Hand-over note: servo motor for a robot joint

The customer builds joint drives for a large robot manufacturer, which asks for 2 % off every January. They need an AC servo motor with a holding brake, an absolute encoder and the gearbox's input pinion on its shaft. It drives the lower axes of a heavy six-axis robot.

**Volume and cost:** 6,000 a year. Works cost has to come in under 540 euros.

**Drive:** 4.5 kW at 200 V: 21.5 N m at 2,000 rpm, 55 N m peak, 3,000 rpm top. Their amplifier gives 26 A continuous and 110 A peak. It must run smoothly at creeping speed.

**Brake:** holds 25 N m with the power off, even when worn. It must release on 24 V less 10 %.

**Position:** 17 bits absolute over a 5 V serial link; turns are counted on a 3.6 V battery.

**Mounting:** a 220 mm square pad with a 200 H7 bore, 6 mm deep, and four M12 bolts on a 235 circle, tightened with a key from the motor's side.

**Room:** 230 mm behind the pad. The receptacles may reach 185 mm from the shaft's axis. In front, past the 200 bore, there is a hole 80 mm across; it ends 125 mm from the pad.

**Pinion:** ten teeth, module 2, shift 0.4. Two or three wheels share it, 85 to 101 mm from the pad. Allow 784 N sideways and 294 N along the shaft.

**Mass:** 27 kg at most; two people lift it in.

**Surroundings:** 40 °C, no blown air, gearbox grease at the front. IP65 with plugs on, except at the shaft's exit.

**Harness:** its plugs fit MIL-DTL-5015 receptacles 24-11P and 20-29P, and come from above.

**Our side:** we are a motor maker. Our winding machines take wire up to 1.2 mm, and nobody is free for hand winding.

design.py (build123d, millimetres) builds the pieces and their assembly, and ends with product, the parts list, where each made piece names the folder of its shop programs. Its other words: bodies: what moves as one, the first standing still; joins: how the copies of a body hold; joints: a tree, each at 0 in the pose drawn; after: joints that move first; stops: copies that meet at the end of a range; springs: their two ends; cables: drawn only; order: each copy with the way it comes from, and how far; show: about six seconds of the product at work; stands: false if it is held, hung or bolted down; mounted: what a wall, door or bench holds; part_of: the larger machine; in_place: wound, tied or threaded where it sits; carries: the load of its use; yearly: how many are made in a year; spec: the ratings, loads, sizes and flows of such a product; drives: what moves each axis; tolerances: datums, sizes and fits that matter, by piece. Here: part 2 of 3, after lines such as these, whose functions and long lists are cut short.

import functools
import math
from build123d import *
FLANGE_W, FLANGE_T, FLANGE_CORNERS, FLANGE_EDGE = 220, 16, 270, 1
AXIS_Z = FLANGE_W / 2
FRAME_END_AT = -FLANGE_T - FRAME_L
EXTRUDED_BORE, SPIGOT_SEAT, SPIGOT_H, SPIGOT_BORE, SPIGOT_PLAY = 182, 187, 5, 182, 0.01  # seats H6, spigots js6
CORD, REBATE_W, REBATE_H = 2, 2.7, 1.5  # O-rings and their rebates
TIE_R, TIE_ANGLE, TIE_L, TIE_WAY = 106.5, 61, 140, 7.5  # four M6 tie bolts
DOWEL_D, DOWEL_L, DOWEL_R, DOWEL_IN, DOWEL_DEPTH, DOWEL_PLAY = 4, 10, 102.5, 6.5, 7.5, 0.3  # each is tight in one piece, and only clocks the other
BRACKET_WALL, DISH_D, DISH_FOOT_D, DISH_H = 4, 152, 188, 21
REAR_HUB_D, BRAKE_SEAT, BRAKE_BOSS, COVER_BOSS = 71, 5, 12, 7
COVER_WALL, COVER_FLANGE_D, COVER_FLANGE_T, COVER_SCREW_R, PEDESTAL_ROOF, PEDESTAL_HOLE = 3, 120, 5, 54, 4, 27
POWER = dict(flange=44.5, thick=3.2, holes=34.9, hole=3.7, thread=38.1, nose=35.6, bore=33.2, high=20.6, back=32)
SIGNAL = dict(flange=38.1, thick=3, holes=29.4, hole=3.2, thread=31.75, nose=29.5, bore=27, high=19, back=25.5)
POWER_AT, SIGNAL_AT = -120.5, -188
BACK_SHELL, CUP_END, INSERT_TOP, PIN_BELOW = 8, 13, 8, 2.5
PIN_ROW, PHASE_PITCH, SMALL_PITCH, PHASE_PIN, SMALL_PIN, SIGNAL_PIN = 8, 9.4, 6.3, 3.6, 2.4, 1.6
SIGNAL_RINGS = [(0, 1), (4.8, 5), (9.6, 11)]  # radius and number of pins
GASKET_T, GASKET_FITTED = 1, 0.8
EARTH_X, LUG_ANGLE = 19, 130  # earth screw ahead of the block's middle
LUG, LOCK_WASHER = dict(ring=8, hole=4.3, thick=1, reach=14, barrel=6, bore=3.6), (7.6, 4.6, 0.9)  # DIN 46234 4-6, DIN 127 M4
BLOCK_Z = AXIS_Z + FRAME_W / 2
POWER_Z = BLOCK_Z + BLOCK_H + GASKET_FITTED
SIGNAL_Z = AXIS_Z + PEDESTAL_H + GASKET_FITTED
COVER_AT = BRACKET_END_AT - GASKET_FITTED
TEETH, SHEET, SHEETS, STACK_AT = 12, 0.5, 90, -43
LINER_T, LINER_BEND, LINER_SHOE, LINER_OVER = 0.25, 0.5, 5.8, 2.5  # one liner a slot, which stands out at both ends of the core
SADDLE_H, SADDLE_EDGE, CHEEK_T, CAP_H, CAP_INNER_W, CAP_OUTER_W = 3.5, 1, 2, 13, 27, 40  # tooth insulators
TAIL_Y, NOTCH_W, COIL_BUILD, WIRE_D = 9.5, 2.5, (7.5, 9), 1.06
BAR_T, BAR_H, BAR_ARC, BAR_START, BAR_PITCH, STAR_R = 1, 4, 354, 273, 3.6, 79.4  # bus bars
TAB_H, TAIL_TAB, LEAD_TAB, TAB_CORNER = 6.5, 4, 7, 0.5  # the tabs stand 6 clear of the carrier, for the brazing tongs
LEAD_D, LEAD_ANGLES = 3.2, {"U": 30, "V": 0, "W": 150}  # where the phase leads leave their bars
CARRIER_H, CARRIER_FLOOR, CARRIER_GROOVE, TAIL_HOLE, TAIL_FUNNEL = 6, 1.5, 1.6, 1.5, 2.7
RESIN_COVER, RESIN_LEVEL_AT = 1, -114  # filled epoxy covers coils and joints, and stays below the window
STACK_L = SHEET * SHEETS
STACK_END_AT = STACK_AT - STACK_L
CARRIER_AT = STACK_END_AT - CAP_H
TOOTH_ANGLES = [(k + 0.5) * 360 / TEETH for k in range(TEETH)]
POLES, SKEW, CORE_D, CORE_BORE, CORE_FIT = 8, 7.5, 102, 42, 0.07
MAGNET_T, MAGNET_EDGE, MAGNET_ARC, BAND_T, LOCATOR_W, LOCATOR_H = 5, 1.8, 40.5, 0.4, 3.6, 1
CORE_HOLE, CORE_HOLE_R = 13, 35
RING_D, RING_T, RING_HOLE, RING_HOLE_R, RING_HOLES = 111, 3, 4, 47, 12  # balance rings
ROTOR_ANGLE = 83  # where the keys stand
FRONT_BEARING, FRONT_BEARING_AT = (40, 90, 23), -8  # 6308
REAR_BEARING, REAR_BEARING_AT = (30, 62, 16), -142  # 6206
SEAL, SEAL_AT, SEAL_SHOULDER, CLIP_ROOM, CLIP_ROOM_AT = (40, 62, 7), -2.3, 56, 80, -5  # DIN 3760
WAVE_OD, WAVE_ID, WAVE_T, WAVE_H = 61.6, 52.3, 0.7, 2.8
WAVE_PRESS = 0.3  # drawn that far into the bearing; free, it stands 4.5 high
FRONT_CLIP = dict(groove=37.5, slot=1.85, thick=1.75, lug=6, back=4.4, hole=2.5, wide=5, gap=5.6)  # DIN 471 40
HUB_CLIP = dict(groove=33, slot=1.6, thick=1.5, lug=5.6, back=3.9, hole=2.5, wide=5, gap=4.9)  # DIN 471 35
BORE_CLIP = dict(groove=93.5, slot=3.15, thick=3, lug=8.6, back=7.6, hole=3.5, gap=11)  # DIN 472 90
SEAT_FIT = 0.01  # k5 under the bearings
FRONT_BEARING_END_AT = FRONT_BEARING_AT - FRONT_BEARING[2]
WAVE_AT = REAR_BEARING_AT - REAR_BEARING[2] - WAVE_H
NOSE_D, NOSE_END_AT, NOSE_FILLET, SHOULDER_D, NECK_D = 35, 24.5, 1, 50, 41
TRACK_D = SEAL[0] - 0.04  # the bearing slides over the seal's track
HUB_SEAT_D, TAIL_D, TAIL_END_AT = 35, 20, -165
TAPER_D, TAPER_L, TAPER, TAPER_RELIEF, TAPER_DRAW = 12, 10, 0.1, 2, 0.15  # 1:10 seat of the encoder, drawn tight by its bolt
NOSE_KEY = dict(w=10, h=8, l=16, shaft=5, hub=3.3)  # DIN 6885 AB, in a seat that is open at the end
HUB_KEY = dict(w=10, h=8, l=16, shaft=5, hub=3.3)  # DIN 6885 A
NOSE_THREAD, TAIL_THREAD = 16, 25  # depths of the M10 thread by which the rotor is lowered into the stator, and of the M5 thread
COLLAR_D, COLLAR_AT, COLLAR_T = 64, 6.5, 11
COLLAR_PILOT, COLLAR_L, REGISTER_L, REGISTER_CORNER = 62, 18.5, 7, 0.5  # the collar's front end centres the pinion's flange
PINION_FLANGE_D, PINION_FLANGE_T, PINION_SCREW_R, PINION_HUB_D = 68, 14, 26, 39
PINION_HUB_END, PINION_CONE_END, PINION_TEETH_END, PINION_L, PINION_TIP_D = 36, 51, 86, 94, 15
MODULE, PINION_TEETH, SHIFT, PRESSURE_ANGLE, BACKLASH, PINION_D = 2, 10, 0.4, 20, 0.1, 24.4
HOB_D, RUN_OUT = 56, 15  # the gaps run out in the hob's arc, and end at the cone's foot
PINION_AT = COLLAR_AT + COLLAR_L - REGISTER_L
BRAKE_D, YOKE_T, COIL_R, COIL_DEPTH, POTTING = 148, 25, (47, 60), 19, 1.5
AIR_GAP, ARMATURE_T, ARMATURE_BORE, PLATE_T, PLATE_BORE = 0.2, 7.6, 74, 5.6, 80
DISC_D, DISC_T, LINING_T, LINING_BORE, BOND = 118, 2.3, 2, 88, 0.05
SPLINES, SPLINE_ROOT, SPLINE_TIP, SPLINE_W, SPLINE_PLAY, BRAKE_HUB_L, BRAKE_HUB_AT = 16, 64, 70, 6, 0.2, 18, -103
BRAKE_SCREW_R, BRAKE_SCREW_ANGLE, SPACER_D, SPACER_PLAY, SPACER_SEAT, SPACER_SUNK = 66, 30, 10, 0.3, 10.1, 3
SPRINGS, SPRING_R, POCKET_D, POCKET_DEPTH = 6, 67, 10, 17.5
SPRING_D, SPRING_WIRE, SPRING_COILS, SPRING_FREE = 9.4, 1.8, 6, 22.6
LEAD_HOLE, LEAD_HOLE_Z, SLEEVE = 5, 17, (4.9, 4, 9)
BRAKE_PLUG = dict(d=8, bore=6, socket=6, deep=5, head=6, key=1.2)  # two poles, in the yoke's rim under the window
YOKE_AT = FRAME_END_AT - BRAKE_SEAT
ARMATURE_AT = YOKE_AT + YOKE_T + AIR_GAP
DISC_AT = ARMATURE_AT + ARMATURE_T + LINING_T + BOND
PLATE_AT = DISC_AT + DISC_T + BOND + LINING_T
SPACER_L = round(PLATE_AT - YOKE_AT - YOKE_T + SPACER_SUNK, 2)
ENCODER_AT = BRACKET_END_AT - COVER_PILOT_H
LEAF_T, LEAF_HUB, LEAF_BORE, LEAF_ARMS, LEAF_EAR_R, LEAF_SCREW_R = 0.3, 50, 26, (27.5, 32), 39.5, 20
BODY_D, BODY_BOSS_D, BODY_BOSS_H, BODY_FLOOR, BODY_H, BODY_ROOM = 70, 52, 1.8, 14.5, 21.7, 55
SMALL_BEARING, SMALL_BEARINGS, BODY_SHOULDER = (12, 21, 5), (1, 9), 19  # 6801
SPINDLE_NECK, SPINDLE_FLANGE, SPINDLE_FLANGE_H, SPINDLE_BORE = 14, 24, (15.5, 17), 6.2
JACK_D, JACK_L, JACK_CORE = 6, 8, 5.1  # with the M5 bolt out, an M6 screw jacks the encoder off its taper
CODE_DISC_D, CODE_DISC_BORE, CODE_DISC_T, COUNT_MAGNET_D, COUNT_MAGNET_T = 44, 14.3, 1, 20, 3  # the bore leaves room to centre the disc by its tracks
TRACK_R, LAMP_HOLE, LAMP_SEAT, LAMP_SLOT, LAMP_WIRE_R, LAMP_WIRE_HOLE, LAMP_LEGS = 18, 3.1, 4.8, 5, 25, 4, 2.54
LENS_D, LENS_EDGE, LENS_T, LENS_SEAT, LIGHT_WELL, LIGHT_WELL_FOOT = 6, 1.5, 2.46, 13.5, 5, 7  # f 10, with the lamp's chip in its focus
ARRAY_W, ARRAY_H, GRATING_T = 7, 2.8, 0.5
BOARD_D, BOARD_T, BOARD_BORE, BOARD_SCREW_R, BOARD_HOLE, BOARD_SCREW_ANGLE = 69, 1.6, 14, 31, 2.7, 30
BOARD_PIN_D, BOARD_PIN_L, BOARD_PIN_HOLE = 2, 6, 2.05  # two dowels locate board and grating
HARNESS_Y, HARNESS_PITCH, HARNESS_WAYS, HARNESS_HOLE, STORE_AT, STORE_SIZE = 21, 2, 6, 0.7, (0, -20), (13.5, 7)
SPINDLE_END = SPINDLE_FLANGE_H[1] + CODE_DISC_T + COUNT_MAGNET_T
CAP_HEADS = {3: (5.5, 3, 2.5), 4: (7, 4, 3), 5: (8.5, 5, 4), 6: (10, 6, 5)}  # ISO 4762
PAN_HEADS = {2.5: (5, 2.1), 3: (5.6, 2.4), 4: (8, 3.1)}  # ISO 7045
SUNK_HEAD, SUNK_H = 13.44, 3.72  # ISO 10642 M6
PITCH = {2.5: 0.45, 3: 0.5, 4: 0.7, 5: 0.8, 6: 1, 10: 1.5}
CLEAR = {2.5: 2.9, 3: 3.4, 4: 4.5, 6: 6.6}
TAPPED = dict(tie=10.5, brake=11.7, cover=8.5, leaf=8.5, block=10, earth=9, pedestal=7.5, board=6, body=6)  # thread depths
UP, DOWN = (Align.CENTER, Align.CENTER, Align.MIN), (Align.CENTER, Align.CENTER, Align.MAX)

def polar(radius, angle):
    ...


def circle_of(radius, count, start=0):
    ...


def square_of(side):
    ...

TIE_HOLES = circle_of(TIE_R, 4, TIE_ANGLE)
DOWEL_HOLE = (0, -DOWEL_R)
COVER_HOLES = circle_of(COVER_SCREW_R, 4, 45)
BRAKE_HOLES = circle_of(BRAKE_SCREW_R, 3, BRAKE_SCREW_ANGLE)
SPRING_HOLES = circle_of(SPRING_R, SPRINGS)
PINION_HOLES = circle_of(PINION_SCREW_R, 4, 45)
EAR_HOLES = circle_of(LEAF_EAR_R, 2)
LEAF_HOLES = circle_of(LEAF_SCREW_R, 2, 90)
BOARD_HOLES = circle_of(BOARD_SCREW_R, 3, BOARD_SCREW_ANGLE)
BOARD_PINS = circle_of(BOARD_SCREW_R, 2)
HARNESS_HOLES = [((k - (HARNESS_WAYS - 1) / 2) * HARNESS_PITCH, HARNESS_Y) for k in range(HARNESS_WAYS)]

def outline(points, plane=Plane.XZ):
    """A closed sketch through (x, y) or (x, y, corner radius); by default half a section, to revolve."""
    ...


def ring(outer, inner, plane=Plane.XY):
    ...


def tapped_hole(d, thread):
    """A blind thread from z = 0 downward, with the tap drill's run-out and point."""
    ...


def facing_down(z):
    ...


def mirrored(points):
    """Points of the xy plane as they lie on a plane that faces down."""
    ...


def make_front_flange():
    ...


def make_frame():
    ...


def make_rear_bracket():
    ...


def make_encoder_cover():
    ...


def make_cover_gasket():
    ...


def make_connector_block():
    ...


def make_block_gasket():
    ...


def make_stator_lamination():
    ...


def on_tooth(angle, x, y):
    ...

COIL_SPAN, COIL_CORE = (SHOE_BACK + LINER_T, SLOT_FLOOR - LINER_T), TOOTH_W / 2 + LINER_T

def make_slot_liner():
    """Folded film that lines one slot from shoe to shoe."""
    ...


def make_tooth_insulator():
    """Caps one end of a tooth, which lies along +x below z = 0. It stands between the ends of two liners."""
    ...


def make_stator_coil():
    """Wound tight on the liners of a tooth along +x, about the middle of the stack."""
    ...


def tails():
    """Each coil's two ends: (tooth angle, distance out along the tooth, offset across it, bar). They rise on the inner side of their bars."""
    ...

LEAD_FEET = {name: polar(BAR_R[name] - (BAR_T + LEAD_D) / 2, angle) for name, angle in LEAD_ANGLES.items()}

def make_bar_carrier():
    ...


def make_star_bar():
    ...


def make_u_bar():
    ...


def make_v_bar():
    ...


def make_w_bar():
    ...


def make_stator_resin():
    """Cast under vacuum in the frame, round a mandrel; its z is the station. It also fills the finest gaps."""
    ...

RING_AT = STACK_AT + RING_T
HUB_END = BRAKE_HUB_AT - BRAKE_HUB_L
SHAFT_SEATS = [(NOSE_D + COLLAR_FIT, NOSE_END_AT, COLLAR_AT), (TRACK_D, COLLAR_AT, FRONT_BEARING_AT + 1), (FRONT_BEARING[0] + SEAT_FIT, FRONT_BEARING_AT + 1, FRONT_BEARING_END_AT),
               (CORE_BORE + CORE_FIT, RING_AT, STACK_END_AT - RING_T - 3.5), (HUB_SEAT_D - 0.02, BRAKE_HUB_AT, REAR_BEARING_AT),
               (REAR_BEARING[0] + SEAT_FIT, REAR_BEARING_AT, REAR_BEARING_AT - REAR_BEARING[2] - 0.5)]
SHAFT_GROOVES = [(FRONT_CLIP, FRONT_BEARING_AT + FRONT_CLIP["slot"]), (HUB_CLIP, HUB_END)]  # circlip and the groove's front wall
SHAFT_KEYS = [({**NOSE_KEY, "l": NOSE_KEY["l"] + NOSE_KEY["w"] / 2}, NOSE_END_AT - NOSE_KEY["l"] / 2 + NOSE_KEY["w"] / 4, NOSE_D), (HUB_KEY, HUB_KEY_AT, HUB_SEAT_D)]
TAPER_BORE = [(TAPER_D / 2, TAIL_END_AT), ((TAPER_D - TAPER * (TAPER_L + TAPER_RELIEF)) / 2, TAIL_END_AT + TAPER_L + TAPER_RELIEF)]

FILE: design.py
def shaft_profile(stock=0):
    """The front and the rear half, each from its end to the shoulder, with that much left on the seats."""
    nose, seal, front, core, hub, rear = [(d / 2, a, b) for d, a, b in SHAFT_SEATS]
    middle = (FRONT_BEARING_END_AT + RING_AT) / 2

    def seat(radius, start, end, rise, run):
        return [(radius - rise, start), (radius + stock, start + run * (1 + stock / rise)), (radius + stock, end)]

    forward = [*seat(*nose, 0.5, -1)[:2], (nose[0] + stock, nose[2], NOSE_FILLET - stock), *seat(*seal, 0.6, -1.8), (front[0] + stock, front[1] - 0.1), (front[0] + stock, front[2]),
               (SHOULDER_D / 2 - 0.3, front[2]), (SHOULDER_D / 2, front[2] - 0.3), (SHOULDER_D / 2, middle)]
    rearward = [(TAIL_D / 2 - 0.5, TAIL_END_AT), (TAIL_D / 2, TAIL_END_AT + 0.5), (TAIL_D / 2, rear[2]), *seat(rear[0], rear[2], rear[1], 0.5, 1), *seat(hub[0], hub[2], hub[1], 0.4, 0.8),
                (NECK_D / 2 - 0.3, hub[1]), (NECK_D / 2, hub[1] + 0.3), *seat(core[0], core[2], core[1], core[0] - NECK_D / 2, 1.5),
                (SHOULDER_D / 2 - 0.3, core[1]), (SHOULDER_D / 2, core[1] + 0.3), (SHOULDER_D / 2, middle)]
    return forward, rearward


def key_seat(key, station, d):
    with BuildPart() as seat:
        with BuildSketch(Plane.YZ.offset(d / 2 - key["shaft"])):
            with Locations((0, station)):
                SlotOverall(key["l"], key["w"], rotation=90)
        extrude(amount=key["h"])
    return seat.part


def make_shaft():
    forward, rearward = shaft_profile()
    with BuildPart() as shaft:
        revolve(outline([(0, NOSE_END_AT), *forward[:-1], *rearward[-2::-1], *TAPER_BORE, (0, TAPER_BORE[1][1])]), Axis.Z)
        for clip, z in SHAFT_GROOVES:
            extrude(ring(SHOULDER_D, clip["groove"], Plane.XY.offset(z)), amount=-clip["slot"], mode=Mode.SUBTRACT)
        for key in SHAFT_KEYS:
            add(key_seat(*key), mode=Mode.SUBTRACT)
        with Locations((0, 0, NOSE_END_AT)):
            add(tapped_hole(10, NOSE_THREAD), mode=Mode.SUBTRACT)
        with Locations(facing_down(TAIL_END_AT)):
            add(tapped_hole(5, TAIL_THREAD), mode=Mode.SUBTRACT)
    return shaft.part


def make_rotor_lamination():
    with BuildPart() as lamination:
        with BuildSketch():
            Circle(CORE_D / 2)
            with PolarLocations(CORE_D / 2, POLES, 180 / POLES):  # the magnets lie between these
                RectangleRounded(2 * LOCATOR_H, LOCATOR_W, 0.4)
            Circle(CORE_BORE / 2, mode=Mode.SUBTRACT)
            with PolarLocations(CORE_HOLE_R, POLES):
                Circle(CORE_HOLE / 2, mode=Mode.SUBTRACT)
        extrude(amount=SHEET)
    return lamination.part


def make_rotor_magnet():
    seat, half = CORE_D / 2, MAGNET_ARC / 2
    with BuildPart() as magnet:
        with BuildSketch():
            with BuildLine():
                inner = ThreePointArc(polar(seat, half), (seat, 0), polar(seat, -half))
                crown = ThreePointArc(polar(seat + MAGNET_EDGE, -half), (seat + MAGNET_T, 0), polar(seat + MAGNET_EDGE, half))
                Line(inner @ 1, crown @ 0)
                Line(crown @ 1, inner @ 0)
            make_face()
        extrude(amount=STACK_L / 2, dir=(0, 0, 1))
    return magnet.part


def tube(outer, inner, length):
    with BuildPart() as part:
        extrude(ring(outer, inner), amount=length)
    return part.part


def make_rotor_band():
    return tube(CORE_D + 2 * (MAGNET_T + BAND_T), CORE_D + 2 * MAGNET_T, STACK_L)


def make_balance_ring():
    with BuildPart() as balance:
        with BuildSketch():
            add(ring(RING_D, CORE_BORE))
            with PolarLocations(RING_HOLE_R, RING_HOLES):  # for the balancing putty
                Circle(RING_HOLE / 2, mode=Mode.SUBTRACT)
        extrude(amount=RING_T)
    return balance.part


def keyway(key, bore):
    with BuildSketch() as sketch:
        Rectangle(bore / 2 + key["hub"], key["w"], align=(Align.MIN, Align.CENTER))
    return sketch.sketch


COLLAR_PILOT_R = COLLAR_PILOT / 2 - 0.025  # it grows by 0.03 on the shaft
COLLAR_OUTSIDE = [(COLLAR_PILOT_R - 0.8, COLLAR_L), (COLLAR_PILOT_R, COLLAR_L - 0.8), (COLLAR_PILOT_R, COLLAR_T), (COLLAR_D / 2 - 0.5, COLLAR_T), (COLLAR_D / 2, COLLAR_T - 0.5),
                  (COLLAR_D / 2, 0.6), (COLLAR_D / 2 - 0.6, 0)]
COLLAR_BORE = [(NOSE_D / 2 + 0.4, COLLAR_L), (NOSE_D / 2, COLLAR_L - 0.4), (NOSE_D / 2, NOSE_FILLET), (NOSE_D / 2 + NOSE_FILLET, 0)]


def make_collar():
    with BuildPart() as collar:
        revolve(outline([*COLLAR_OUTSIDE, *COLLAR_BORE[::-1]]), Axis.Z)
        extrude(keyway(NOSE_KEY, NOSE_D), amount=COLLAR_L, mode=Mode.SUBTRACT)
        with Locations(*PINION_HOLES):
            Hole(3)
    return collar.part


PINION_FRONT = [(PINION_TIP_D / 2 - 1, PINION_L), (PINION_TIP_D / 2, PINION_L - 1), (PINION_TIP_D / 2, PINION_TEETH_END), (PINION_D / 2 - 3, PINION_TEETH_END),
                (PINION_D / 2, PINION_TEETH_END - 3), (PINION_D / 2, PINION_CONE_END), (PINION_HUB_D / 2, PINION_HUB_END), (PINION_HUB_D / 2, PINION_FLANGE_T, 1),
                (PINION_FLANGE_D / 2 - 1, PINION_FLANGE_T), (PINION_FLANGE_D / 2, PINION_FLANGE_T - 1)]
PINION_RIM = [(PINION_FLANGE_D / 2 - 1, 0), (PINION_FLANGE_D / 2, 1)]
PINION_REGISTER = [(COLLAR_PILOT / 2 + 0.6, 0), (COLLAR_PILOT / 2, 0.6), (COLLAR_PILOT / 2, REGISTER_L, REGISTER_CORNER), (NOSE_D / 2, REGISTER_L), (NOSE_D / 2 - 0.5, REGISTER_L + 0.5)]
PINION_ROOT, FULL_TEETH_AT = MODULE * (PINION_TEETH / 2 - 1.25 + SHIFT), PINION_CONE_END + RUN_OUT


def tooth_gap():
    """One involute gap of the pinion, about +x."""
    pitch, alpha = MODULE * PINION_TEETH / 2, math.radians(PRESSURE_ANGLE)
    base, root, tip = pitch * math.cos(alpha), PINION_ROOT, pitch + MODULE * (1.25 + SHIFT)
    involute = lambda a: math.tan(a) - a
    half = (math.pi / 2 - 2 * SHIFT * math.tan(alpha) + BACKLASH / MODULE) / PINION_TEETH - involute(alpha)
    flank = [polar(r, math.degrees(half + involute(math.acos(base / r)))) for r in (base + (tip - base) * (k / 6) ** 1.5 for k in range(7))]
    foot = polar(root, math.degrees(half))
    with BuildSketch() as gap:
        with BuildLine():
            Spline(*flank)
            Line(foot, flank[0])
            Polyline(flank[-1], (flank[-1][0], 0))
            mirror(about=Plane.XZ)
            ThreePointArc(foot, (root, 0), (foot[0], -foot[1]))
        make_face()
    return gap.sketch


def make_pinion():
    """Flange, hub and teeth in one piece."""
    with BuildPart() as gap:
        section = tooth_gap().moved(Pos(0, 0, FULL_TEETH_AT))
        extrude(section, amount=PINION_L - FULL_TEETH_AT, dir=(0, 0, 1))
        revolve(section, Axis((PINION_ROOT + HOB_D / 2, 0, FULL_TEETH_AT), (0, -1, 0)), 40)
    with BuildPart() as pinion:
        revolve(outline([(0, PINION_L), *PINION_FRONT, *PINION_RIM[::-1], *PINION_REGISTER, (0, PINION_REGISTER[-1][1])]), Axis.Z)
        with PolarLocations(0, PINION_TEETH, 180 / PINION_TEETH):
            add(gap.part, mode=Mode.SUBTRACT)
        with Locations(*PINION_HOLES):
            Hole(CLEAR[6] / 2)
    return pinion.part


# ---------------------------------------------------------------- brake

YOKE_OUTSIDE = [(BRAKE_D / 2 - 0.5, YOKE_T), (BRAKE_D / 2, YOKE_T - 0.5), (BRAKE_D / 2, 0.5), (BRAKE_D / 2 - 0.5, 0)]
YOKE_BORE = [(REAR_HUB_D / 2 + 0.5, YOKE_T), (REAR_HUB_D / 2, YOKE_T - 0.5), (REAR_HUB_D / 2, 0.5), (REAR_HUB_D / 2 + 0.5, 0)]


def make_brake_yoke():
    with BuildPart() as yoke:
        revolve(outline([*YOKE_OUTSIDE, *YOKE_BORE[::-1]]), Axis.Z)
        extrude(ring(2 * COIL_R[1], 2 * COIL_R[0], Plane.XY.offset(YOKE_T)), amount=-COIL_DEPTH, mode=Mode.SUBTRACT)
        with Locations(*[(x, y, YOKE_T) for x, y in SPRING_HOLES]):
            Hole(POCKET_D / 2, POCKET_DEPTH)
        with Locations(*[(x, y, YOKE_T) for x, y in BRAKE_HOLES]):
            CounterBoreHole(CLEAR[6] / 2, SPACER_SEAT / 2, SPACER_SUNK)
        with Locations(Plane(origin=(0, BRAKE_D / 2, LEAD_HOLE_Z), z_dir=(0, 1, 0))):
            Hole(LEAD_HOLE / 2, BRAKE_D / 2 - COIL_R[1] + 2)
    return yoke.part


def make_brake_coil():
    return tube(2 * COIL_R[1] - 0.6, 2 * COIL_R[0] + 0.6, COIL_DEPTH - POTTING)


def make_brake_potting():
    return tube(2 * COIL_R[1], 2 * COIL_R[0], POTTING - 0.3)


def make_brake_spring():
    return tube(SPRING_D, SPRING_D - 2 * SPRING_WIRE, POCKET_DEPTH + AIR_GAP)


def make_armature():
    with BuildPart() as armature:
        with BuildSketch() as plate:
            add(ring(BRAKE_D, ARMATURE_BORE))
            with PolarLocations(BRAKE_SCREW_R + SPACER_D, 3, BRAKE_SCREW_ANGLE):  # the spacers take the torque
                SlotCenterToCenter(2 * SPACER_D, SPACER_D + SPACER_PLAY, mode=Mode.SUBTRACT)
            fillet(plate.vertices().filter_by(lambda v: math.hypot(v.X, v.Y) > BRAKE_D / 2 - 0.01 and abs(v.Y) > 1), 1.5)
        extrude(amount=ARMATURE_T)
    return armature.part


def make_brake_plate():
    with BuildPart() as plate:
        extrude(ring(BRAKE_D, PLATE_BORE), amount=PLATE_T)
        with Locations(*[(x, y, PLATE_T) for x, y in BRAKE_HOLES]):
            CounterSinkHole(CLEAR[6] / 2, SUNK_HEAD / 2, counter_sink_angle=90)
    return plate.part


def make_brake_spacer():
    with BuildPart() as spacer:
        extrude(ring(SPACER_D, CLEAR[6]), amount=SPACER_L)
        chamfer(spacer.edges().filter_by(GeomType.CIRCLE).filter_by(lambda e: e.radius > CLEAR[6] / 2 + 0.1), 0.3)
    return spacer.part


def spline_outline(play=0):
    with BuildSketch() as spline:
        with PolarLocations(SPLINE_TIP / 2, SPLINES):
            Rectangle(SPLINE_W * 2, SPLINE_W + play)
        Circle(SPLINE_ROOT / 2 + play)
        Circle(SPLINE_TIP / 2 + play, mode=Mode.INTERSECT)
        fillet(spline.vertices(), 0.6)
    return spline.sketch


def make_brake_disc():
    with BuildPart() as disc:
        with BuildSketch():
            Circle(DISC_D / 2)
            add(spline_outline(SPLINE_PLAY), mode=Mode.SUBTRACT)
        extrude(amount=DISC_T)
    return disc.part


def make_brake_lining():
    return tube(DISC_D, LINING_BORE, LINING_T)


HUB_LEAD_IN = 2.5


def make_brake_hub():
    with BuildPart() as hub:
        extrude(spline_outline(), amount=BRAKE_HUB_L)
        revolve(outline([(SPLINE_TIP / 2 - HUB_LEAD_IN, 0), (SPLINE_TIP / 2 + 1, 0), (SPLINE_TIP / 2 + 1, HUB_LEAD_IN + 1)]), Axis.Z, mode=Mode.SUBTRACT)
        Hole(HUB_SEAT_D / 2)
        extrude(keyway(HUB_KEY, HUB_SEAT_D), amount=BRAKE_HUB_L, mode=Mode.SUBTRACT)
    return hub.part


def plug_nose(play=0):
    with BuildSketch() as nose:
        Circle(BRAKE_PLUG["bore"] / 2 - play)
        with Locations((BRAKE_PLUG["bore"] / 2, 0)):  # keyway
            Rectangle(BRAKE_PLUG["key"], BRAKE_PLUG["key"], mode=Mode.SUBTRACT)
    return nose.sketch


def make_brake_socket():
    with BuildPart() as socket:
        Cylinder(BRAKE_PLUG["d"] / 2, BRAKE_PLUG["socket"], align=UP)
        Cylinder(SLEEVE[0] / 2, BRAKE_D / 2 - COIL_R[1] - SLEEVE[2], align=DOWN)
        extrude(plug_nose().moved(Pos(0, 0, BRAKE_PLUG["socket"])), amount=-BRAKE_PLUG["deep"], mode=Mode.SUBTRACT)
    return socket.part


def make_brake_plug():
    """Angled: its wires leave the head toward -y."""
    with BuildPart() as plug:
        Box(BRAKE_PLUG["d"], BRAKE_PLUG["d"], BRAKE_PLUG["head"], align=UP)
        fillet(plug.edges().filter_by(Axis.Z).group_by(Axis.Y)[-1], 3)
        extrude(plug_nose(-0.02), amount=0.5 - BRAKE_PLUG["deep"])  # a friction fit
    return plug.part


# ---------------------------------------------------------------- encoder

BODY_OUTSIDE = [(BODY_BOSS_D / 2, LEAF_T), (BODY_BOSS_D / 2, BODY_BOSS_H), (BODY_D / 2 - 0.4, BODY_BOSS_H), (BODY_D / 2, BODY_BOSS_H + 0.4), (BODY_D / 2, BODY_H - 0.4),
                (BODY_D / 2 - 0.4, BODY_H)]
BODY_SEAT_R, SPINDLE_R = (SMALL_BEARING[1] + SEAT_FIT) / 2, (SMALL_BEARING[0] - SEAT_FIT) / 2  # H6 and g5: the rings are bonded under preload
BODY_FRONT_BORE = [(BODY_SEAT_R + 0.3, LEAF_T), (BODY_SEAT_R, LEAF_T + 0.3), (BODY_SEAT_R, SMALL_BEARINGS[0] + SMALL_BEARING[2]), (BODY_SHOULDER / 2, SMALL_BEARINGS[0] + SMALL_BEARING[2])]
BODY_REAR_BORE = [(BODY_ROOM / 2, BODY_H), (BODY_ROOM / 2, BODY_FLOOR), (BODY_SEAT_R + 0.3, BODY_FLOOR), (BODY_SEAT_R, BODY_FLOOR - 0.3), (BODY_SEAT_R, SMALL_BEARINGS[1]),
                  (BODY_SHOULDER / 2, SMALL_BEARINGS[1])]


def make_encoder_body():
    with BuildPart() as body:
        revolve(outline([*BODY_OUTSIDE, *BODY_REAR_BORE, *BODY_FRONT_BORE[::-1]]), Axis.Z)
        with BuildSketch():  # room for the lamp's legs and wires
            with Locations(((TRACK_R + LAMP_WIRE_R) / 2, 0)):
                SlotCenterToCenter(LAMP_WIRE_R - TRACK_R, LAMP_SLOT)
        extrude(amount=LAMP_SEAT, mode=Mode.SUBTRACT)
        with Locations((TRACK_R, 0)):
            Hole(LAMP_HOLE / 2)
        with Locations((TRACK_R, 0, BODY_FLOOR)):
            CounterBoreHole(LIGHT_WELL / 2, LENS_D / 2 + 0.05, BODY_FLOOR - LENS_SEAT, BODY_FLOOR - LIGHT_WELL_FOOT)
        with Locations((LAMP_WIRE_R, 0)):
            Hole(LAMP_WIRE_HOLE / 2)
        with Locations(*[(x, y, BODY_H) for x, y in BOARD_PINS]):
            Hole(BOARD_PIN_D / 2, BOARD_PIN_L)
        with Locations(*[(x, y, BODY_H) for x, y in BOARD_HOLES]):
            add(tapped_hole(2.5, TAPPED["board"]), mode=Mode.SUBTRACT)
        with Locations(facing_down(LEAF_T)):
            with Locations(*LEAF_HOLES):
                add(tapped_hole(2.5, TAPPED["body"]), mode=Mode.SUBTRACT)
    return body.part


SPINDLE_CONE = ENCODER_AT - TAIL_END_AT - TAPER_DRAW
SPINDLE_SHOULDER = SMALL_BEARINGS[1] + SMALL_BEARING[2]
SPINDLE_FRONT = [((TAPER_D - TAPER * TAPER_L) / 2, SPINDLE_CONE - TAPER_L), (SPINDLE_R, SPINDLE_CONE - (TAPER_D - 2 * SPINDLE_R) / TAPER), (SPINDLE_R, SPINDLE_SHOULDER),
                 (SPINDLE_NECK / 2, SPINDLE_SHOULDER), (SPINDLE_NECK / 2, SPINDLE_FLANGE_H[0]), (SPINDLE_FLANGE / 2, SPINDLE_FLANGE_H[0])]
SPINDLE_REAR = [(SPINDLE_NECK / 2 - 0.33, SPINDLE_END), (SPINDLE_NECK / 2 - 0.03, SPINDLE_END - 0.3), (SPINDLE_NECK / 2 - 0.03, SPINDLE_FLANGE_H[1]), (SPINDLE_FLANGE / 2, SPINDLE_FLANGE_H[1])]


def make_encoder_spindle():
    with BuildPart() as spindle:
        revolve(outline([(0, SPINDLE_FRONT[0][1]), *SPINDLE_FRONT, *SPINDLE_REAR[::-1], (0, SPINDLE_END)]), Axis.Z)
        Hole(JACK_D / 2)
        with Locations((0, 0, SPINDLE_END)):
            Hole(SPINDLE_BORE / 2, SPINDLE_END - SPINDLE_FRONT[0][1] - JACK_L)
    return spindle.part


def make_torque_plate():
    """Stiff against turning; its arms give along the shaft."""
    with BuildPart() as plate:
        with BuildSketch() as leaf:
            add(ring(2 * LEAF_ARMS[1], 2 * LEAF_ARMS[0]))
            with PolarLocations((LEAF_ARMS[1] + LEAF_EAR_R) / 2 + 0.5, 2):
                RectangleRounded(LEAF_EAR_R - LEAF_ARMS[1] + 5, 8, 2)
            Rectangle(8, sum(LEAF_ARMS))
            Circle(LEAF_HUB / 2)
            Circle(LEAF_BORE / 2, mode=Mode.SUBTRACT)
            fillet(leaf.vertices().filter_by(lambda v: abs(abs(v.X) - 4) < 0.01), 1)
            with Locations(*EAR_HOLES):
                Circle(1.6, mode=Mode.SUBTRACT)
            with Locations(*LEAF_HOLES):
                Circle(CLEAR[2.5] / 2, mode=Mode.SUBTRACT)
        extrude(amount=LEAF_T)
    return plate.part


def make_encoder_board():
    with BuildPart() as board:
        extrude(ring(BOARD_D, BOARD_BORE), amount=BOARD_T)
        with Locations(*BOARD_HOLES):
            Hole(BOARD_HOLE / 2)
        with Locations(*BOARD_PINS):
            Hole(BOARD_PIN_HOLE / 2)
        with Locations(*HARNESS_HOLES):
            Hole(HARNESS_HOLE / 2)
    return board.part


def make_lamp():
    """A point source under a flat window; its chip lies 1.3 above the base."""
    with BuildPart() as lamp:
        revolve(outline([(0, 0), (1.9, 0), (1.9, 1), (1.5, 1), (1.5, 2.8, 0.3), (0, 2.8)]), Axis.Z)
        with Locations((LAMP_LEGS / 2, 0), (-LAMP_LEGS / 2, 0)):
            Box(0.5, 0.5, 2, align=DOWN)
    return lamp.part


def make_lens():
    with BuildPart() as lens:
        with BuildSketch(Plane.XZ):
            with BuildLine():
                TangentArc((0, LENS_T), (LENS_D / 2, LENS_EDGE), tangent=(1, 0))
                Polyline((LENS_D / 2, LENS_EDGE), (LENS_D / 2, 0), (0, 0), (0, LENS_T))
            make_face()
        revolve(axis=Axis.Z)
    return lens.part


def slab(length, width, height):
    with BuildPart() as part:
        Box(length, width, height, align=UP)
    return part.part


def make_backup_capacitor():
    with BuildPart() as capacitor:
        Cylinder(STORE_SIZE[0] / 2, STORE_SIZE[1], align=UP)
        fillet(capacitor.edges().group_by(Axis.Z)[-1], 0.6)
    return capacitor.part


# ---------------------------------------------------------------- receptacles and standard parts

PHASE_PINS = {name: (0, k * PHASE_PITCH) for name, k in zip("UVW", (1, 0, -1))}
SMALL_PINS = [(row * PIN_ROW, k * SMALL_PITCH) for row in (-1, 1) for k in (1, 0, -1)]  # brake, brake, spare; earth, earth, spare
SIGNAL_PINS = [p for r, count in SIGNAL_RINGS for p in circle_of(r, count, 180)]


def receptacle_flange(size):
    with BuildSketch() as flange:
        RectangleRounded(size["flange"], size["flange"], 2.5)
        with Locations(*square_of(size["holes"])):
            Circle(size["hole"] / 2, mode=Mode.SUBTRACT)
        Circle(size["back"] / 2, mode=Mode.SUBTRACT)
    return flange.sketch


def receptacle_shell(size):
    thick, top, nose, thread, back, bore = size["thick"], size["thick"] + size["high"], size["nose"] / 2, size["thread"] / 2, size["back"] / 2, size["bore"] / 2
    with BuildPart() as shell:
        extrude(receptacle_flange(size), amount=thick)
        revolve(outline([(back - 1.5, -BACK_SHELL), (back, -BACK_SHELL), (back, 0), (nose, thick), (nose, thick + 2.5), (thread, thick + 3.7), (thread, top - 4.2), (nose, top - 3),
                         (nose, top - 0.3), (nose - 0.3, top), (bore + 0.3, top), (bore, top - 0.3), (bore, INSERT_TOP - 2), (back - 1.5, INSERT_TOP - 2)]), Axis.Z)
        extrude(ring(size["back"] - 1, size["back"] - 4), amount=2, mode=Mode.SUBTRACT)  # holds the insert's rib
        with Locations((-bore, 0, INSERT_TOP - 2)):  # polarising key
            Box(2, 2.4, top - INSERT_TOP, align=UP)
    return shell.part


def receptacle_insert(size, pins):
    with BuildPart() as insert:
        with BuildSketch(Plane.XY.offset(-BACK_SHELL)):
            Circle(size["back"] / 2 - 1.5)
            for place, d in pins:
                with Locations(place):
                    Circle(d / 2, mode=Mode.SUBTRACT)
        extrude(amount=BACK_SHELL + INSERT_TOP)
        extrude(ring(size["back"] - 1, size["back"] - 3.2), amount=2)
    return insert.part


def contact(size, d):
    """A pin with its solder cup and retaining barb."""
    tip = size["thick"] + size["high"] - PIN_BELOW
    with BuildPart() as pin:
        revolve(outline([(0, -CUP_END), (0.7 * d, -CUP_END), (0.7 * d, -BACK_SHELL), (d / 2, -BACK_SHELL), (d / 2, INSERT_TOP), (0.65 * d, INSERT_TOP), (d / 2, INSERT_TOP + 1),
                         (d / 2, tip, 0.45 * d), (0, tip)]), Axis.Z)
    return pin.part


def receptacle_gasket(size):
    with BuildPart() as gasket:
        extrude(receptacle_flange(size), amount=GASKET_T)
    return gasket.part


def make_earth_lug():
    """A ring terminal with its crimped barrel at +x."""
    radius = LUG["bore"] / 2 + LUG["thick"]
    with BuildPart() as lug:
        with BuildSketch():
            Circle(LUG["ring"] / 2)
            Rectangle(LUG["reach"] - LUG["barrel"] + 1, LUG["bore"], align=(Align.MIN, Align.CENTER))
            Circle(LUG["hole"] / 2, mode=Mode.SUBTRACT)
        extrude(amount=LUG["thick"])
        with BuildSketch(Plane.YZ.offset(LUG["reach"])):
            with Locations((0, radius + 0.1)):
                Circle(radius)
        extrude(amount=-LUG["barrel"])
    return lug.part


def shank(d, length, top=0):
    return [(d / 2, top), (d / 2, 0.6 * PITCH[d] - length), (d / 2 - 0.6 * PITCH[d], -length), (0, -length)]


def cap_screw(d, length):
    head, high, key = CAP_HEADS[d]
    with BuildPart() as screw:
        revolve(outline([(0, high), (0.45 * head, high), (head / 2, 0.9 * high), (head / 2, 0), *shank(d, length)]), Axis.Z)
        with BuildSketch(Plane.XY.offset(high)):
            RegularPolygon(key / 2, 6, major_radius=False)
        extrude(amount=-0.55 * high, mode=Mode.SUBTRACT)
    return screw.part


def pan_screw(d, length):
    head, high = PAN_HEADS[d]
    with BuildPart() as screw:
        revolve(outline([(0, high), (head / 2, high, 0.55 * high), (head / 2, 0), *shank(d, length)]), Axis.Z)
        with BuildSketch(Plane.XY.offset(high)):
            Rectangle(d, 0.22 * d)
            Rectangle(0.22 * d, d)
        extrude(amount=-0.6 * high, mode=Mode.SUBTRACT)
    return screw.part


def sunk_screw(length):
    with BuildPart() as screw:
        revolve(outline([(0, 0), (SUNK_HEAD / 2, 0), *shank(6, length, -SUNK_H)]), Axis.Z)
        with BuildSketch():
            RegularPolygon(2, 6, major_radius=False)
        extrude(amount=-2.6, mode=Mode.SUBTRACT)
    return screw.part


def dowel_pin(d, length):
    with BuildPart() as dowel:
        Cylinder(d / 2, length, align=UP)
        chamfer(dowel.edges().filter_by(GeomType.CIRCLE), d / 10)
    return dowel.part


def parallel_key(key, square_end=False):
    with BuildPart() as part:
        with BuildSketch():
            SlotOverall(key["l"], key["w"])
            if square_end:
                Rectangle(key["l"] / 2, key["w"], align=(Align.MAX, Align.CENTER))
        extrude(amount=key["h"])
        chamfer(part.edges().filter_by(Plane.XY), 0.3)
    return part.part


def raceway(size):
    """Pitch radius, ball radius and half the room between the rings' shoulders."""
    bore, outside, _ = size
    ball = 0.15 * (outside - bore)
    return (bore + outside) / 4, ball, 0.6 * ball


def inner_ring(size):
    (bore, _, width), (pitch, ball, room) = size, raceway(size)
    with BuildPart() as part:
        with BuildSketch(Plane.XZ):
            add(outline([(bore / 2, 0, 0.04 * width), (pitch - room, 0), (pitch - room, width), (bore / 2, width, 0.04 * width)], Plane.XY))
            with Locations((pitch, width / 2)):
                Circle(ball + 0.02, mode=Mode.SUBTRACT)
        revolve(axis=Axis.Z)
    return part.part


def outer_ring(size):
    """With its two seals."""
    (_, outside, width), (pitch, ball, room) = size, raceway(size)
    with BuildPart() as part:
        with BuildSketch(Plane.XZ):
            add(outline([(pitch + room, 0), (outside / 2, 0, 0.05 * width), (outside / 2, width, 0.05 * width), (pitch + room, width)], Plane.XY))
            with Locations((pitch, width / 2)):
                Circle(ball)
            with Locations((pitch + 0.1, 0.08 * width), (pitch + 0.1, 0.92 * width)):
                Rectangle(2 * room, 0.06 * width)
        revolve(axis=Axis.Z)
    return part.part


def make_oil_seal():
    r, room, width = TRACK_D / 2, (SEAL[1] - TRACK_D) / 2, SEAL[2]
    case = [(0.95, 0), (1, 0.1), (1, 0.9), (0.95, 1), (0.84, 1), (0.82, 0.95), (0.82, 0.28)]
    lip = [(0.3, 0.28), (0.25, 0.42), (0.3, 0.56), (0.3, 0.76), (0.36, 0.8), (0.36, 0.88), (0.3, 0.95), (0.23, 0.95), (0, 0.72), (0.205, 0.28), (0.22, 0)]
    with BuildPart() as seal:
        with BuildSketch(Plane.XZ):
            add(outline([*[(r + a * room, b * width) for a, b in case], *[(r + a * width, b * width) for a, b in lip]], Plane.XY))
            with Locations((r + 0.34 * width, 0.66 * width)):  # garter spring
                Circle(0.07 * width)
        revolve(axis=Axis.Z)
    return seal.part


def o_ring(bore):
    with BuildPart() as part:
        Torus((bore + CORD) / 2, CORD / 2)
    return part.part

def shaft_circlip(clip):
    inner, across = clip["groove"] / 2, (clip["gap"] + clip["wide"]) / 2
    down = math.sqrt((inner + clip["lug"] - clip["hole"]) ** 2 - across**2)
    with BuildPart() as part:
        with BuildSketch():
            with Locations((0, 0.2 * clip["back"])):
                Circle(inner + 0.8 * clip["back"])
            with Locations((-across, -0.6 * inner), (across, -0.6 * inner)):
                Rectangle(clip["wide"], inner + clip["lug"], align=(Align.CENTER, Align.MAX))
            Circle(inner + clip["lug"], mode=Mode.INTERSECT)
            Circle(inner, mode=Mode.SUBTRACT)
            Rectangle(clip["gap"], 2 * inner, align=(Align.CENTER, Align.MAX), mode=Mode.SUBTRACT)
            with Locations((-across, -down), (across, -down)):
                Circle(clip["hole"] / 2, mode=Mode.SUBTRACT)
        extrude(amount=clip["thick"])
    return part.part


def bore_circlip(clip):
    outer, across = clip["groove"] / 2, clip["gap"] / 2 + clip["hole"]
    down = math.sqrt((outer - clip["lug"] + clip["hole"]) ** 2 - across**2)
    with BuildPart() as part:
        with BuildSketch():
            Circle(outer + clip["back"])
            with Locations((0, -0.2 * clip["back"])):
                Circle(outer - 0.8 * clip["back"], mode=Mode.SUBTRACT)
            with Locations((0, clip["hole"] - down)):
                Rectangle(2 * (across + clip["hole"]), 2 * clip["lug"], align=(Align.CENTER, Align.MAX))
            Circle(outer, mode=Mode.INTERSECT)
            Rectangle(clip["gap"], 2 * outer, align=(Align.CENTER, Align.MAX), mode=Mode.SUBTRACT)
            with Locations((-across, -down), (across, -down)):
                Circle(clip["hole"] / 2, mode=Mode.SUBTRACT)
        extrude(amount=clip["thick"])
    return part.part


def make_wave_washer():
    wave = (WAVE_H + WAVE_PRESS - WAVE_T) / 2
    rim = lambda d: Edge.make_spline([(*polar(d / 2, a), wave + wave * math.cos(math.radians(3 * a))) for a in range(0, 360, 10)], periodic=True)
    with BuildPart() as washer:
        extrude(Face.make_surface_from_curves(rim(WAVE_ID), rim(WAVE_OD)), amount=WAVE_T, dir=(0, 0, 1))
    return washer.part


# ---------------------------------------------------------------- places


def fore(station, angle=0, at=(0, 0)):
    """On the shaft's axis, z toward the pinion; at: off the axis, after turning."""
    return Plane((station, 0, AXIS_Z), x_dir=(0, 1, 0), z_dir=(1, 0, 0)).location * Rot(0, 0, angle) * Pos(*at)


def aft(station, angle=0, at=(0, 0)):
    """On the shaft's axis, z toward the encoder."""
    return Plane((station, 0, AXIS_Z), x_dir=(0, -1, 0), z_dir=(-1, 0, 0)).location * Rot(0, 0, angle) * Pos(*at)


def in_encoder(height, at=(0, 0)):
    return aft(ENCODER_AT - height, 0, at)


def key_place(key, station, d):
    return fore(station, ROTOR_ANGLE, (d / 2 - key["shaft"], 0)) * Rot(0, 90, 0)


def rotor_turn(row):
    return ROTOR_ANGLE + row * SKEW


if __name__ == "__main__":
    stator_lamination, rotor_lamination = make_stator_lamination(), make_rotor_lamination()
    liner, insulator, coil, magnet = make_slot_liner(), make_tooth_insulator(), make_stator_coil(), make_rotor_magnet()
    balance_ring, lining, spring, spacer, dowel = make_balance_ring(), make_brake_lining(), make_brake_spring(), make_brake_spacer(), dowel_pin(DOWEL_D, DOWEL_L)
    small_inner, small_outer, frame_ring = inner_ring(SMALL_BEARING), outer_ring(SMALL_BEARING), o_ring(SPIGOT_SEAT)
    tie_bolt, pinion_screw, cover_screw, ear_screw, brake_screw = cap_screw(6, TIE_L), cap_screw(6, 20), cap_screw(4, 12), cap_screw(3, 6), sunk_screw(55)
    block_screw, signal_screw, encoder_screw = cap_screw(3, 45), pan_screw(3, 10), pan_screw(2.5, 5)
    phase_pin, small_pin, signal_pin = contact(POWER, PHASE_PIN), contact(POWER, SMALL_PIN), contact(SIGNAL, SIGNAL_PIN)
    power, signal, squeeze = Pos(POWER_AT, 0, POWER_Z), Pos(SIGNAL_AT, 0, SIGNAL_Z), (GASKET_T + GASKET_FITTED) / 2
    power_pins = [(p, PHASE_PIN) for p in PHASE_PINS.values()] + [(p, SMALL_PIN) for p in SMALL_PINS]
    bar_place, board_pin = aft(CARRIER_AT - CARRIER_FLOOR, BAR_START), dowel_pin(BOARD_PIN_D, BOARD_PIN_L)
    earth, brake_inlet = Pos(POWER_AT + EARTH_X, 0, BLOCK_Z), Pos(YOKE_AT + LEAD_HOLE_Z, 0, AXIS_Z + BRAKE_D / 2)
    assembly = Compound(children=[
        fore(0) * make_front_flange(),  # Front flange-1
        fore(FRAME_END_AT) * make_frame(),  # Frame-1
        fore(FRAME_END_AT) * make_rear_bracket(),  # Rear bracket-1
        aft(COVER_AT) * make_encoder_cover(),  # Encoder cover-1
        *[fore(x) * frame_ring for x in (-FLANGE_T - REBATE_H / 2, FRAME_END_AT + REBATE_H / 2)],  # Frame O-ring
        aft(COVER_AT + squeeze) * make_cover_gasket(),  # Cover gasket-1
        *[place * dowel for place in (aft(DOWEL_IN - FLANGE_T, 0, DOWEL_HOLE), aft(FRAME_END_AT + DOWEL_IN, 0, DOWEL_HOLE))],  # Dowel
        *[aft(FRAME_END_AT - BRACKET_WALL, 0, p) * tie_bolt for p in mirrored(TIE_HOLES)],  # Tie bolt
        *[aft(COVER_AT - COVER_FLANGE_T, 0, p) * cover_screw for p in COVER_HOLES],  # Cover screw
        fore(SEAL_AT) * make_oil_seal(),  # Oil seal-1
        *[aft(STACK_AT - k * SHEET) * stator_lamination for k in range(SHEETS)],  # Stator lamination
        *[fore(STACK_END_AT - LINER_OVER, a) * liner for a in TOOTH_ANGLES],  # Slot liner
        *[place(x, a) * insulator for place, x in ((fore, STACK_AT), (aft, STACK_END_AT)) for a in TOOTH_ANGLES],  # Tooth insulator
        *[fore(STACK_AT - STACK_L / 2, a) * coil for a in TOOTH_ANGLES],  # Stator coil
        aft(CARRIER_AT) * make_bar_carrier(),  # Bar carrier-1
        bar_place * make_star_bar(),  # Star bar-1
        bar_place * make_u_bar(),  # U bar-1
        bar_place * make_v_bar(),  # V bar-1
        bar_place * make_w_bar(),  # W bar-1
        fore(0) * make_stator_resin(),  # Stator resin-1
        fore(0, ROTOR_ANGLE) * make_shaft(),  # Shaft-1
        *[fore(STACK_AT - (k + 1) * SHEET, rotor_turn(2 * k // SHEETS)) * rotor_lamination for k in range(SHEETS)],  # Rotor lamination
        *[fore(STACK_AT - (row + 1) * STACK_L / 2, rotor_turn(row) + k * 360 / POLES) * magnet for row in (0, 1) for k in range(POLES)],  # Rotor magnet
        aft(STACK_AT) * make_rotor_band(),  # Rotor band-1
        *[fore(x, ROTOR_ANGLE) * balance_ring for x in (STACK_AT, STACK_END_AT - RING_T)],  # Balance ring
        aft(FRONT_BEARING_AT) * inner_ring(FRONT_BEARING),  # Front bearing inner ring-1
        aft(FRONT_BEARING_AT) * outer_ring(FRONT_BEARING),  # Front bearing outer ring-1
        fore(FRONT_BEARING_AT) * shaft_circlip(FRONT_CLIP),  # Front circlip-1
        aft(FRONT_BEARING_END_AT) * bore_circlip(BORE_CLIP),  # Bore circlip-1
        aft(REAR_BEARING_AT) * inner_ring(REAR_BEARING),  # Rear bearing inner ring-1
        aft(REAR_BEARING_AT) * outer_ring(REAR_BEARING),  # Rear bearing outer ring-1
        fore(WAVE_AT) * make_wave_washer(),  # Wave washer-1
        key_place(NOSE_KEY, NOSE_END_AT - NOSE_KEY["l"] / 2, NOSE_D) * parallel_key(NOSE_KEY, square_end=True),  # Collar key-1
        fore(COLLAR_AT, ROTOR_ANGLE) * make_collar(),  # Collar-1
        fore(PINION_AT, ROTOR_ANGLE) * make_pinion(),  # Pinion-1
        *[fore(PINION_AT + PINION_FLANGE_T, ROTOR_ANGLE, p) * pinion_screw for p in PINION_HOLES],  # Pinion screw
        fore(YOKE_AT) * make_brake_yoke(),  # Brake yoke-1
        fore(YOKE_AT + YOKE_T - COIL_DEPTH) * make_brake_coil(),  # Brake coil-1
        fore(YOKE_AT + YOKE_T - POTTING) * make_brake_potting(),  # Brake potting-1
        Pos(YOKE_AT + LEAD_HOLE_Z, 0, AXIS_Z + COIL_R[1]) * tube(*SLEEVE),  # Lead sleeve-1
        brake_inlet * make_brake_socket(),  # Brake socket-1
        brake_inlet * Pos(0, 0, BRAKE_PLUG["socket"]) * make_brake_plug(),  # Brake plug-1
        *[fore(YOKE_AT + YOKE_T - POCKET_DEPTH, 0, p) * spring for p in SPRING_HOLES],  # Brake spring
        fore(ARMATURE_AT) * make_armature(),  # Armature-1
        fore(DISC_AT, ROTOR_ANGLE) * make_brake_disc(),  # Brake disc-1
        *[fore(x) * lining for x in (DISC_AT - BOND - LINING_T, DISC_AT + DISC_T + BOND)],  # Brake lining
        *[fore(PLATE_AT - SPACER_L, 0, p) * spacer for p in BRAKE_HOLES],  # Brake spacer
        fore(PLATE_AT) * make_brake_plate(),  # Brake plate-1
        *[fore(PLATE_AT + PLATE_T, 0, p) * brake_screw for p in BRAKE_HOLES],  # Brake screw
        key_place(*SHAFT_KEYS[1]) * parallel_key(HUB_KEY),  # Hub key-1
        fore(HUB_END, ROTOR_ANGLE) * make_brake_hub(),  # Brake hub-1
        aft(HUB_END) * shaft_circlip(HUB_CLIP),  # Hub circlip-1
        in_encoder(0) * make_torque_plate(),  # Torque plate-1
        *[in_encoder(LEAF_T, p) * ear_screw for p in EAR_HOLES],  # Torque plate screw
        in_encoder(0) * make_encoder_body(),  # Encoder body-1
        *[fore(ENCODER_AT, 0, p) * encoder_screw for p in LEAF_HOLES],  # Encoder screw
        *[in_encoder(h) * small_inner for h in SMALL_BEARINGS],  # Encoder bearing inner ring
        *[in_encoder(h) * small_outer for h in SMALL_BEARINGS],  # Encoder bearing outer ring
        in_encoder(0) * make_encoder_spindle(),  # Encoder spindle-1
        in_encoder(SPINDLE_FLANGE_H[1]) * tube(CODE_DISC_D, CODE_DISC_BORE, CODE_DISC_T),  # Code disc-1
        in_encoder(SPINDLE_END - COUNT_MAGNET_T) * tube(COUNT_MAGNET_D, SPINDLE_NECK, COUNT_MAGNET_T),  # Counter magnet-1
        in_encoder(SPINDLE_END) * cap_screw(5, 45),  # Encoder bolt-1
        in_encoder(LAMP_SEAT - 1, (TRACK_R, 0)) * Rot(0, 0, 90) * make_lamp(),  # Encoder LED-1
        in_encoder(LENS_SEAT, (TRACK_R, 0)) * make_lens(),  # Collimator lens-1
        *[in_encoder(BODY_H + BOARD_T - BOARD_PIN_L, p) * board_pin for p in BOARD_PINS],  # Board dowel
        in_encoder(BODY_H) * make_encoder_board(),  # Encoder board-1
        *[in_encoder(BODY_H + BOARD_T, p) * encoder_screw for p in BOARD_HOLES],  # Encoder screw
        in_encoder(BODY_H - ARRAY_H, (TRACK_R, 0)) * slab(ARRAY_W, ARRAY_W, ARRAY_H),  # Photodiode array-1
        in_encoder(BODY_H - ARRAY_H - GRATING_T, (TRACK_R, 0)) * slab(ARRAY_W, ARRAY_W, GRATING_T),  # Grating-1
        in_encoder(BODY_H + BOARD_T, STORE_AT) * make_backup_capacitor(),  # Backup capacitor-1
        Pos(POWER_AT, 0, BLOCK_Z + GASKET_FITTED - squeeze) * make_block_gasket(),  # Block gasket-1
        Pos(POWER_AT, 0, BLOCK_Z) * make_connector_block(),  # Connector block-1
        earth * Rot(0, 0, LUG_ANGLE) * make_earth_lug(),  # Earth lug-1
        earth * Pos(0, 0, LUG["thick"]) * tube(*LOCK_WASHER),  # Earth washer-1
        earth * Pos(0, 0, LUG["thick"] + LOCK_WASHER[2]) * pan_screw(4, 8),  # Earth screw-1
        power * Pos(0, 0, -squeeze) * receptacle_gasket(POWER),  # Power gasket-1
        power * receptacle_shell(POWER),  # Power receptacle-1
        power * receptacle_insert(POWER, power_pins),  # Power insert-1
        *[power * Pos(*p) * phase_pin for p in PHASE_PINS.values()],  # Phase pin
        *[power * Pos(*p) * small_pin for p in SMALL_PINS],  # Brake and earth pin
        *[power * Pos(*p, POWER["thick"]) * block_screw for p in square_of(POWER["holes"])],  # Block screw
        signal * Pos(0, 0, -squeeze) * receptacle_gasket(SIGNAL),  # Signal gasket-1
        signal * receptacle_shell(SIGNAL),  # Signal receptacle-1
        signal * receptacle_insert(SIGNAL, [(p, SIGNAL_PIN) for p in SIGNAL_PINS]),  # Signal insert-1
        *[signal * Pos(*p) * signal_pin for p in SIGNAL_PINS],  # Signal pin
        *[signal * Pos(*p, SIGNAL["thick"]) * signal_screw for p in square_of(SIGNAL["holes"])],  # Signal screw
    ])


def spot(station, y=0, z=0):
    """A point of the product, from a station and the offsets from the shaft's axis."""
    return [station, y, AXIS_Z + z]


def copies(name, count, first=1):
    return [f"{name}-{k}" for k in range(first, first + count)]


def wire(d, finish, *points):
    return {"d": d, "finish": finish, "through": [["housing", list(p), list(way)] for p, way in points]}


def put(names, way, travel):
    return {"put": [names] if isinstance(names, str) else names, "from": way, "travel": travel}


def one_by_one(names, way, travel):
    return [put(name, way, travel) for name in names]


def made(folder, material, finish, **more):
    return {"folder": folder, "material": material, "finish": finish, **more}


def bought(name, material, finish, grams, **more):
    return {"bought": name, "material": material, "finish": finish, "grams": grams, **more}


FRONT, REAR, ABOVE, BELOW = [1, 0, 0], [-1, 0, 0], [0, 0, 1], [0, 0, -1]
BLACK = "#1b1c19 paint"


def coil_tails():
    """Each goes through the carrier, and lies along its tab."""
    for angle, out, y, bar in tails():
        rise, hole = min(1, (out - COIL_SPAN[1]) / 4), on_tooth(angle, out, y)
        if bar == "Star":  # straight off the coil's head
            start = [(spot(STACK_END_AT - SADDLE_H - COIL_BUILD[1] + 0.3, *hole), REAR)]
        else:  # out through the insulator's notch
            start = [(spot(STACK_END_AT - SADDLE_H - 1.5, *on_tooth(angle, COIL_SPAN[1], y)), (rise - 1, *polar(rise, angle))), (spot(CARRIER_AT + 1, *hole), REAR)]
        yield wire(WIRE_D, "copper", *start, (spot(CARRIER_AT - CARRIER_FLOOR - BAR_H - TAB_H + 0.5, *hole), REAR))


# The phase leads are set in the resin; their slack bows out beside the brake's yoke, behind its moving parts
LEAD_BEND, LEAD_BOW_AT, EARTH_TURN_R = 11, -141, 14.5
PHASE_WAYS = {"U": 87, "V": 80, "W": 87}  # the radius that each runs on
BRAKE_LEAD_D, BRAKE_LEAD_BEND, BRAKE_LOOP = 1.5, 5.5, -35
HARNESS_BEND, HARNESS_LOOP = 3.5, (10, -8)


def round_brake(station, angle, radius, side):
    """A point at that angle from the top toward +y, and the way round there."""
    z, y = polar(radius, angle)
    return spot(station, y, z), (0, side * z / radius, -side * y / radius)


def rise_to_pin(x, y, radius, side, bend):
    """From the way round, up through the window into a cup of the power receptacle."""
    foot = round_brake(POWER_AT + x, math.degrees(math.asin((y - side * bend) / radius)), radius, side)
    return [foot, ((POWER_AT + x, y, foot[0][2] + 1.2 * bend), ABOVE), ((POWER_AT + x, y, POWER_Z - CUP_END), ABOVE)]


def phase_leads():
    for (name, pin), finish in zip(PHASE_PINS.items(), ("red silicone", "white silicone", "black silicone")):
        angle, radius = 90 - LEAD_ANGLES[name], PHASE_WAYS[name]
        side = -math.copysign(1, angle)
        bar, bow = [(spot(x, *LEAD_FEET[name]), REAR) for x in (CARRIER_AT - CARRIER_H - 1, RESIN_LEVEL_AT)], round_brake(LEAD_BOW_AT + LEAD_BEND, angle, radius, side)
        yield wire(LEAD_D, finish, *bar, (bow[0], REAR), round_brake(LEAD_BOW_AT, angle + side * math.degrees(LEAD_BEND / radius), radius, side),
                   *rise_to_pin(*pin, radius, side, LEAD_BEND))


def brake_leads():
    """From the coil to its socket, and from the plug in a loop to the receptacle."""
    inlet, bend, head = YOKE_AT + LEAD_HOLE_Z, BRAKE_LEAD_BEND, BRAKE_D / 2 + BRAKE_PLUG["socket"] + BRAKE_PLUG["head"] / 2
    for pin, side in zip(SMALL_PINS[:2], (-1, 1)):
        yield wire(1, "yellow silicone", (spot(inlet, side, COIL_R[1] - 0.3), ABOVE), (spot(inlet, side, COIL_R[1] + SLEEVE[2]), ABOVE))
        radius, back = head + side, POWER_AT + pin[0]
        tip = round_brake(back - bend, BRAKE_LOOP - math.degrees(bend / radius), radius, 1)
        yield wire(BRAKE_LEAD_D, "yellow silicone", (spot(inlet, -BRAKE_PLUG["d"] / 2, radius), (0, -1, 0)), round_brake(back - 2 * bend, BRAKE_LOOP, radius, -1), (tip[0], FRONT),
                   round_brake(back, BRAKE_LOOP, radius, 1), *rise_to_pin(*pin, radius + 6, 1, bend))


def earth_leads():
    """The lead goes once round the others inside the block."""
    (x, y), (_, other), cup = SMALL_PINS[3], SMALL_PINS[4], POWER_Z - CUP_END
    u, v = polar(LUG["reach"], LUG_ANGLE)
    turn = [((POWER_AT + polar(EARTH_TURN_R, a)[0], polar(EARTH_TURN_R, a)[1], BLOCK_Z + 2.5 + a / 100), (*polar(1, a + 90), 0.04)) for a in (110, 180, 250)]
    turn.append(((POWER_AT + x + 1, -y, BLOCK_Z + 7), (0.2, 1, 0.2)))
    yield wire(LEAD_D, "#4c9a2a silicone", ((POWER_AT + EARTH_X + u, v, BLOCK_Z + LUG["bore"] / 2 + LUG["thick"]), (*polar(1, LUG_ANGLE), 0)), *turn, ((POWER_AT + x, y, cup), ABOVE))
    yield wire(2, "tin", ((POWER_AT + x, other + 0.7 * SMALL_PIN, cup + 2), (0, 1, 0)), ((POWER_AT + x, y - 0.7 * SMALL_PIN, cup + 2), (0, 1, 0)))


def encoder_harness():
    """A ribbon of 105 C wires, soldered into the board, that hangs in a loop behind it."""
    pins = sorted((SIGNAL_PINS[k] for k in (1, 2, 5, 7, 8, 16)), key=lambda p: -p[1])
    board, bend, (middle, low) = ENCODER_AT - BODY_H - BOARD_T, HARNESS_BEND, HARNESS_LOOP
    down, up = board - 9.4, board - 11.9
    for (y, z), pin, colour in zip(HARNESS_HOLES, pins, ("black", "brown", "red", "orange", "blue", "violet")):
        yield wire(1, colour + " plastic", (spot(board, y, z), REAR), (spot(down + bend, y, z), REAR), (spot(down, y, z - bend), BELOW), (spot(down, y, low), BELOW),
                   (spot((down + up) / 2, middle, low - middle + y), (0, 1, 0)), (spot(up, 2 * middle - y, low), ABOVE), (spot(up, -y, z + 11.8), ABOVE),
                   ((SIGNAL_AT + pin[0], pin[1], SIGNAL_Z - CUP_END), ABOVE))


def lamp_wires():
    for side, colour in ((1, "red"), (-1, "black")):
        leg, z, bend = ENCODER_AT - LAMP_SEAT + 2.5, side * LAMP_LEGS / 2, 2.8
        yield wire(0.8, colour + " plastic", (spot(leg, -TRACK_R, z), (0, -1, 0)), (spot(leg, bend - LAMP_WIRE_R, z), (0, -1, 0)),
                   (spot(leg - bend, -LAMP_WIRE_R, z), REAR), (spot(ENCODER_AT - BODY_H, -LAMP_WIRE_R, z), REAR))


POWER_SOCKET = "sealed box receptacle MIL-DTL-5015, 24-11P, 9 pins, 46 A, 500 V"
SIGNAL_SOCKET = "sealed box receptacle MIL-DTL-5015, 20-29P, 17 pins"
# Bearings for aluminium seats: polymer bands keep the front ring tight when hot, and two O-rings keep the floating one from creeping; neither is drawn
# Their seals run clear of the inner rings, and their grease is a polyurea grade for 150 C
BEARINGS = {"Front": "deep-groove ball bearing 6308-2RZ C3, 40 x 90 x 23, expansion-compensating", "Rear": "deep-groove ball bearing 6206-2RZ C3, 30 x 62 x 16, anti-creep"}
STATOR_SHEETS, ROTOR_SHEETS, MAGNETS = copies("Stator lamination", SHEETS), copies("Rotor lamination", SHEETS), copies("Rotor magnet", 2 * POLES)
LINERS, INSULATORS, COILS = copies("Slot liner", TEETH), copies("Tooth insulator", 2 * TEETH), copies("Stator coil", TEETH)
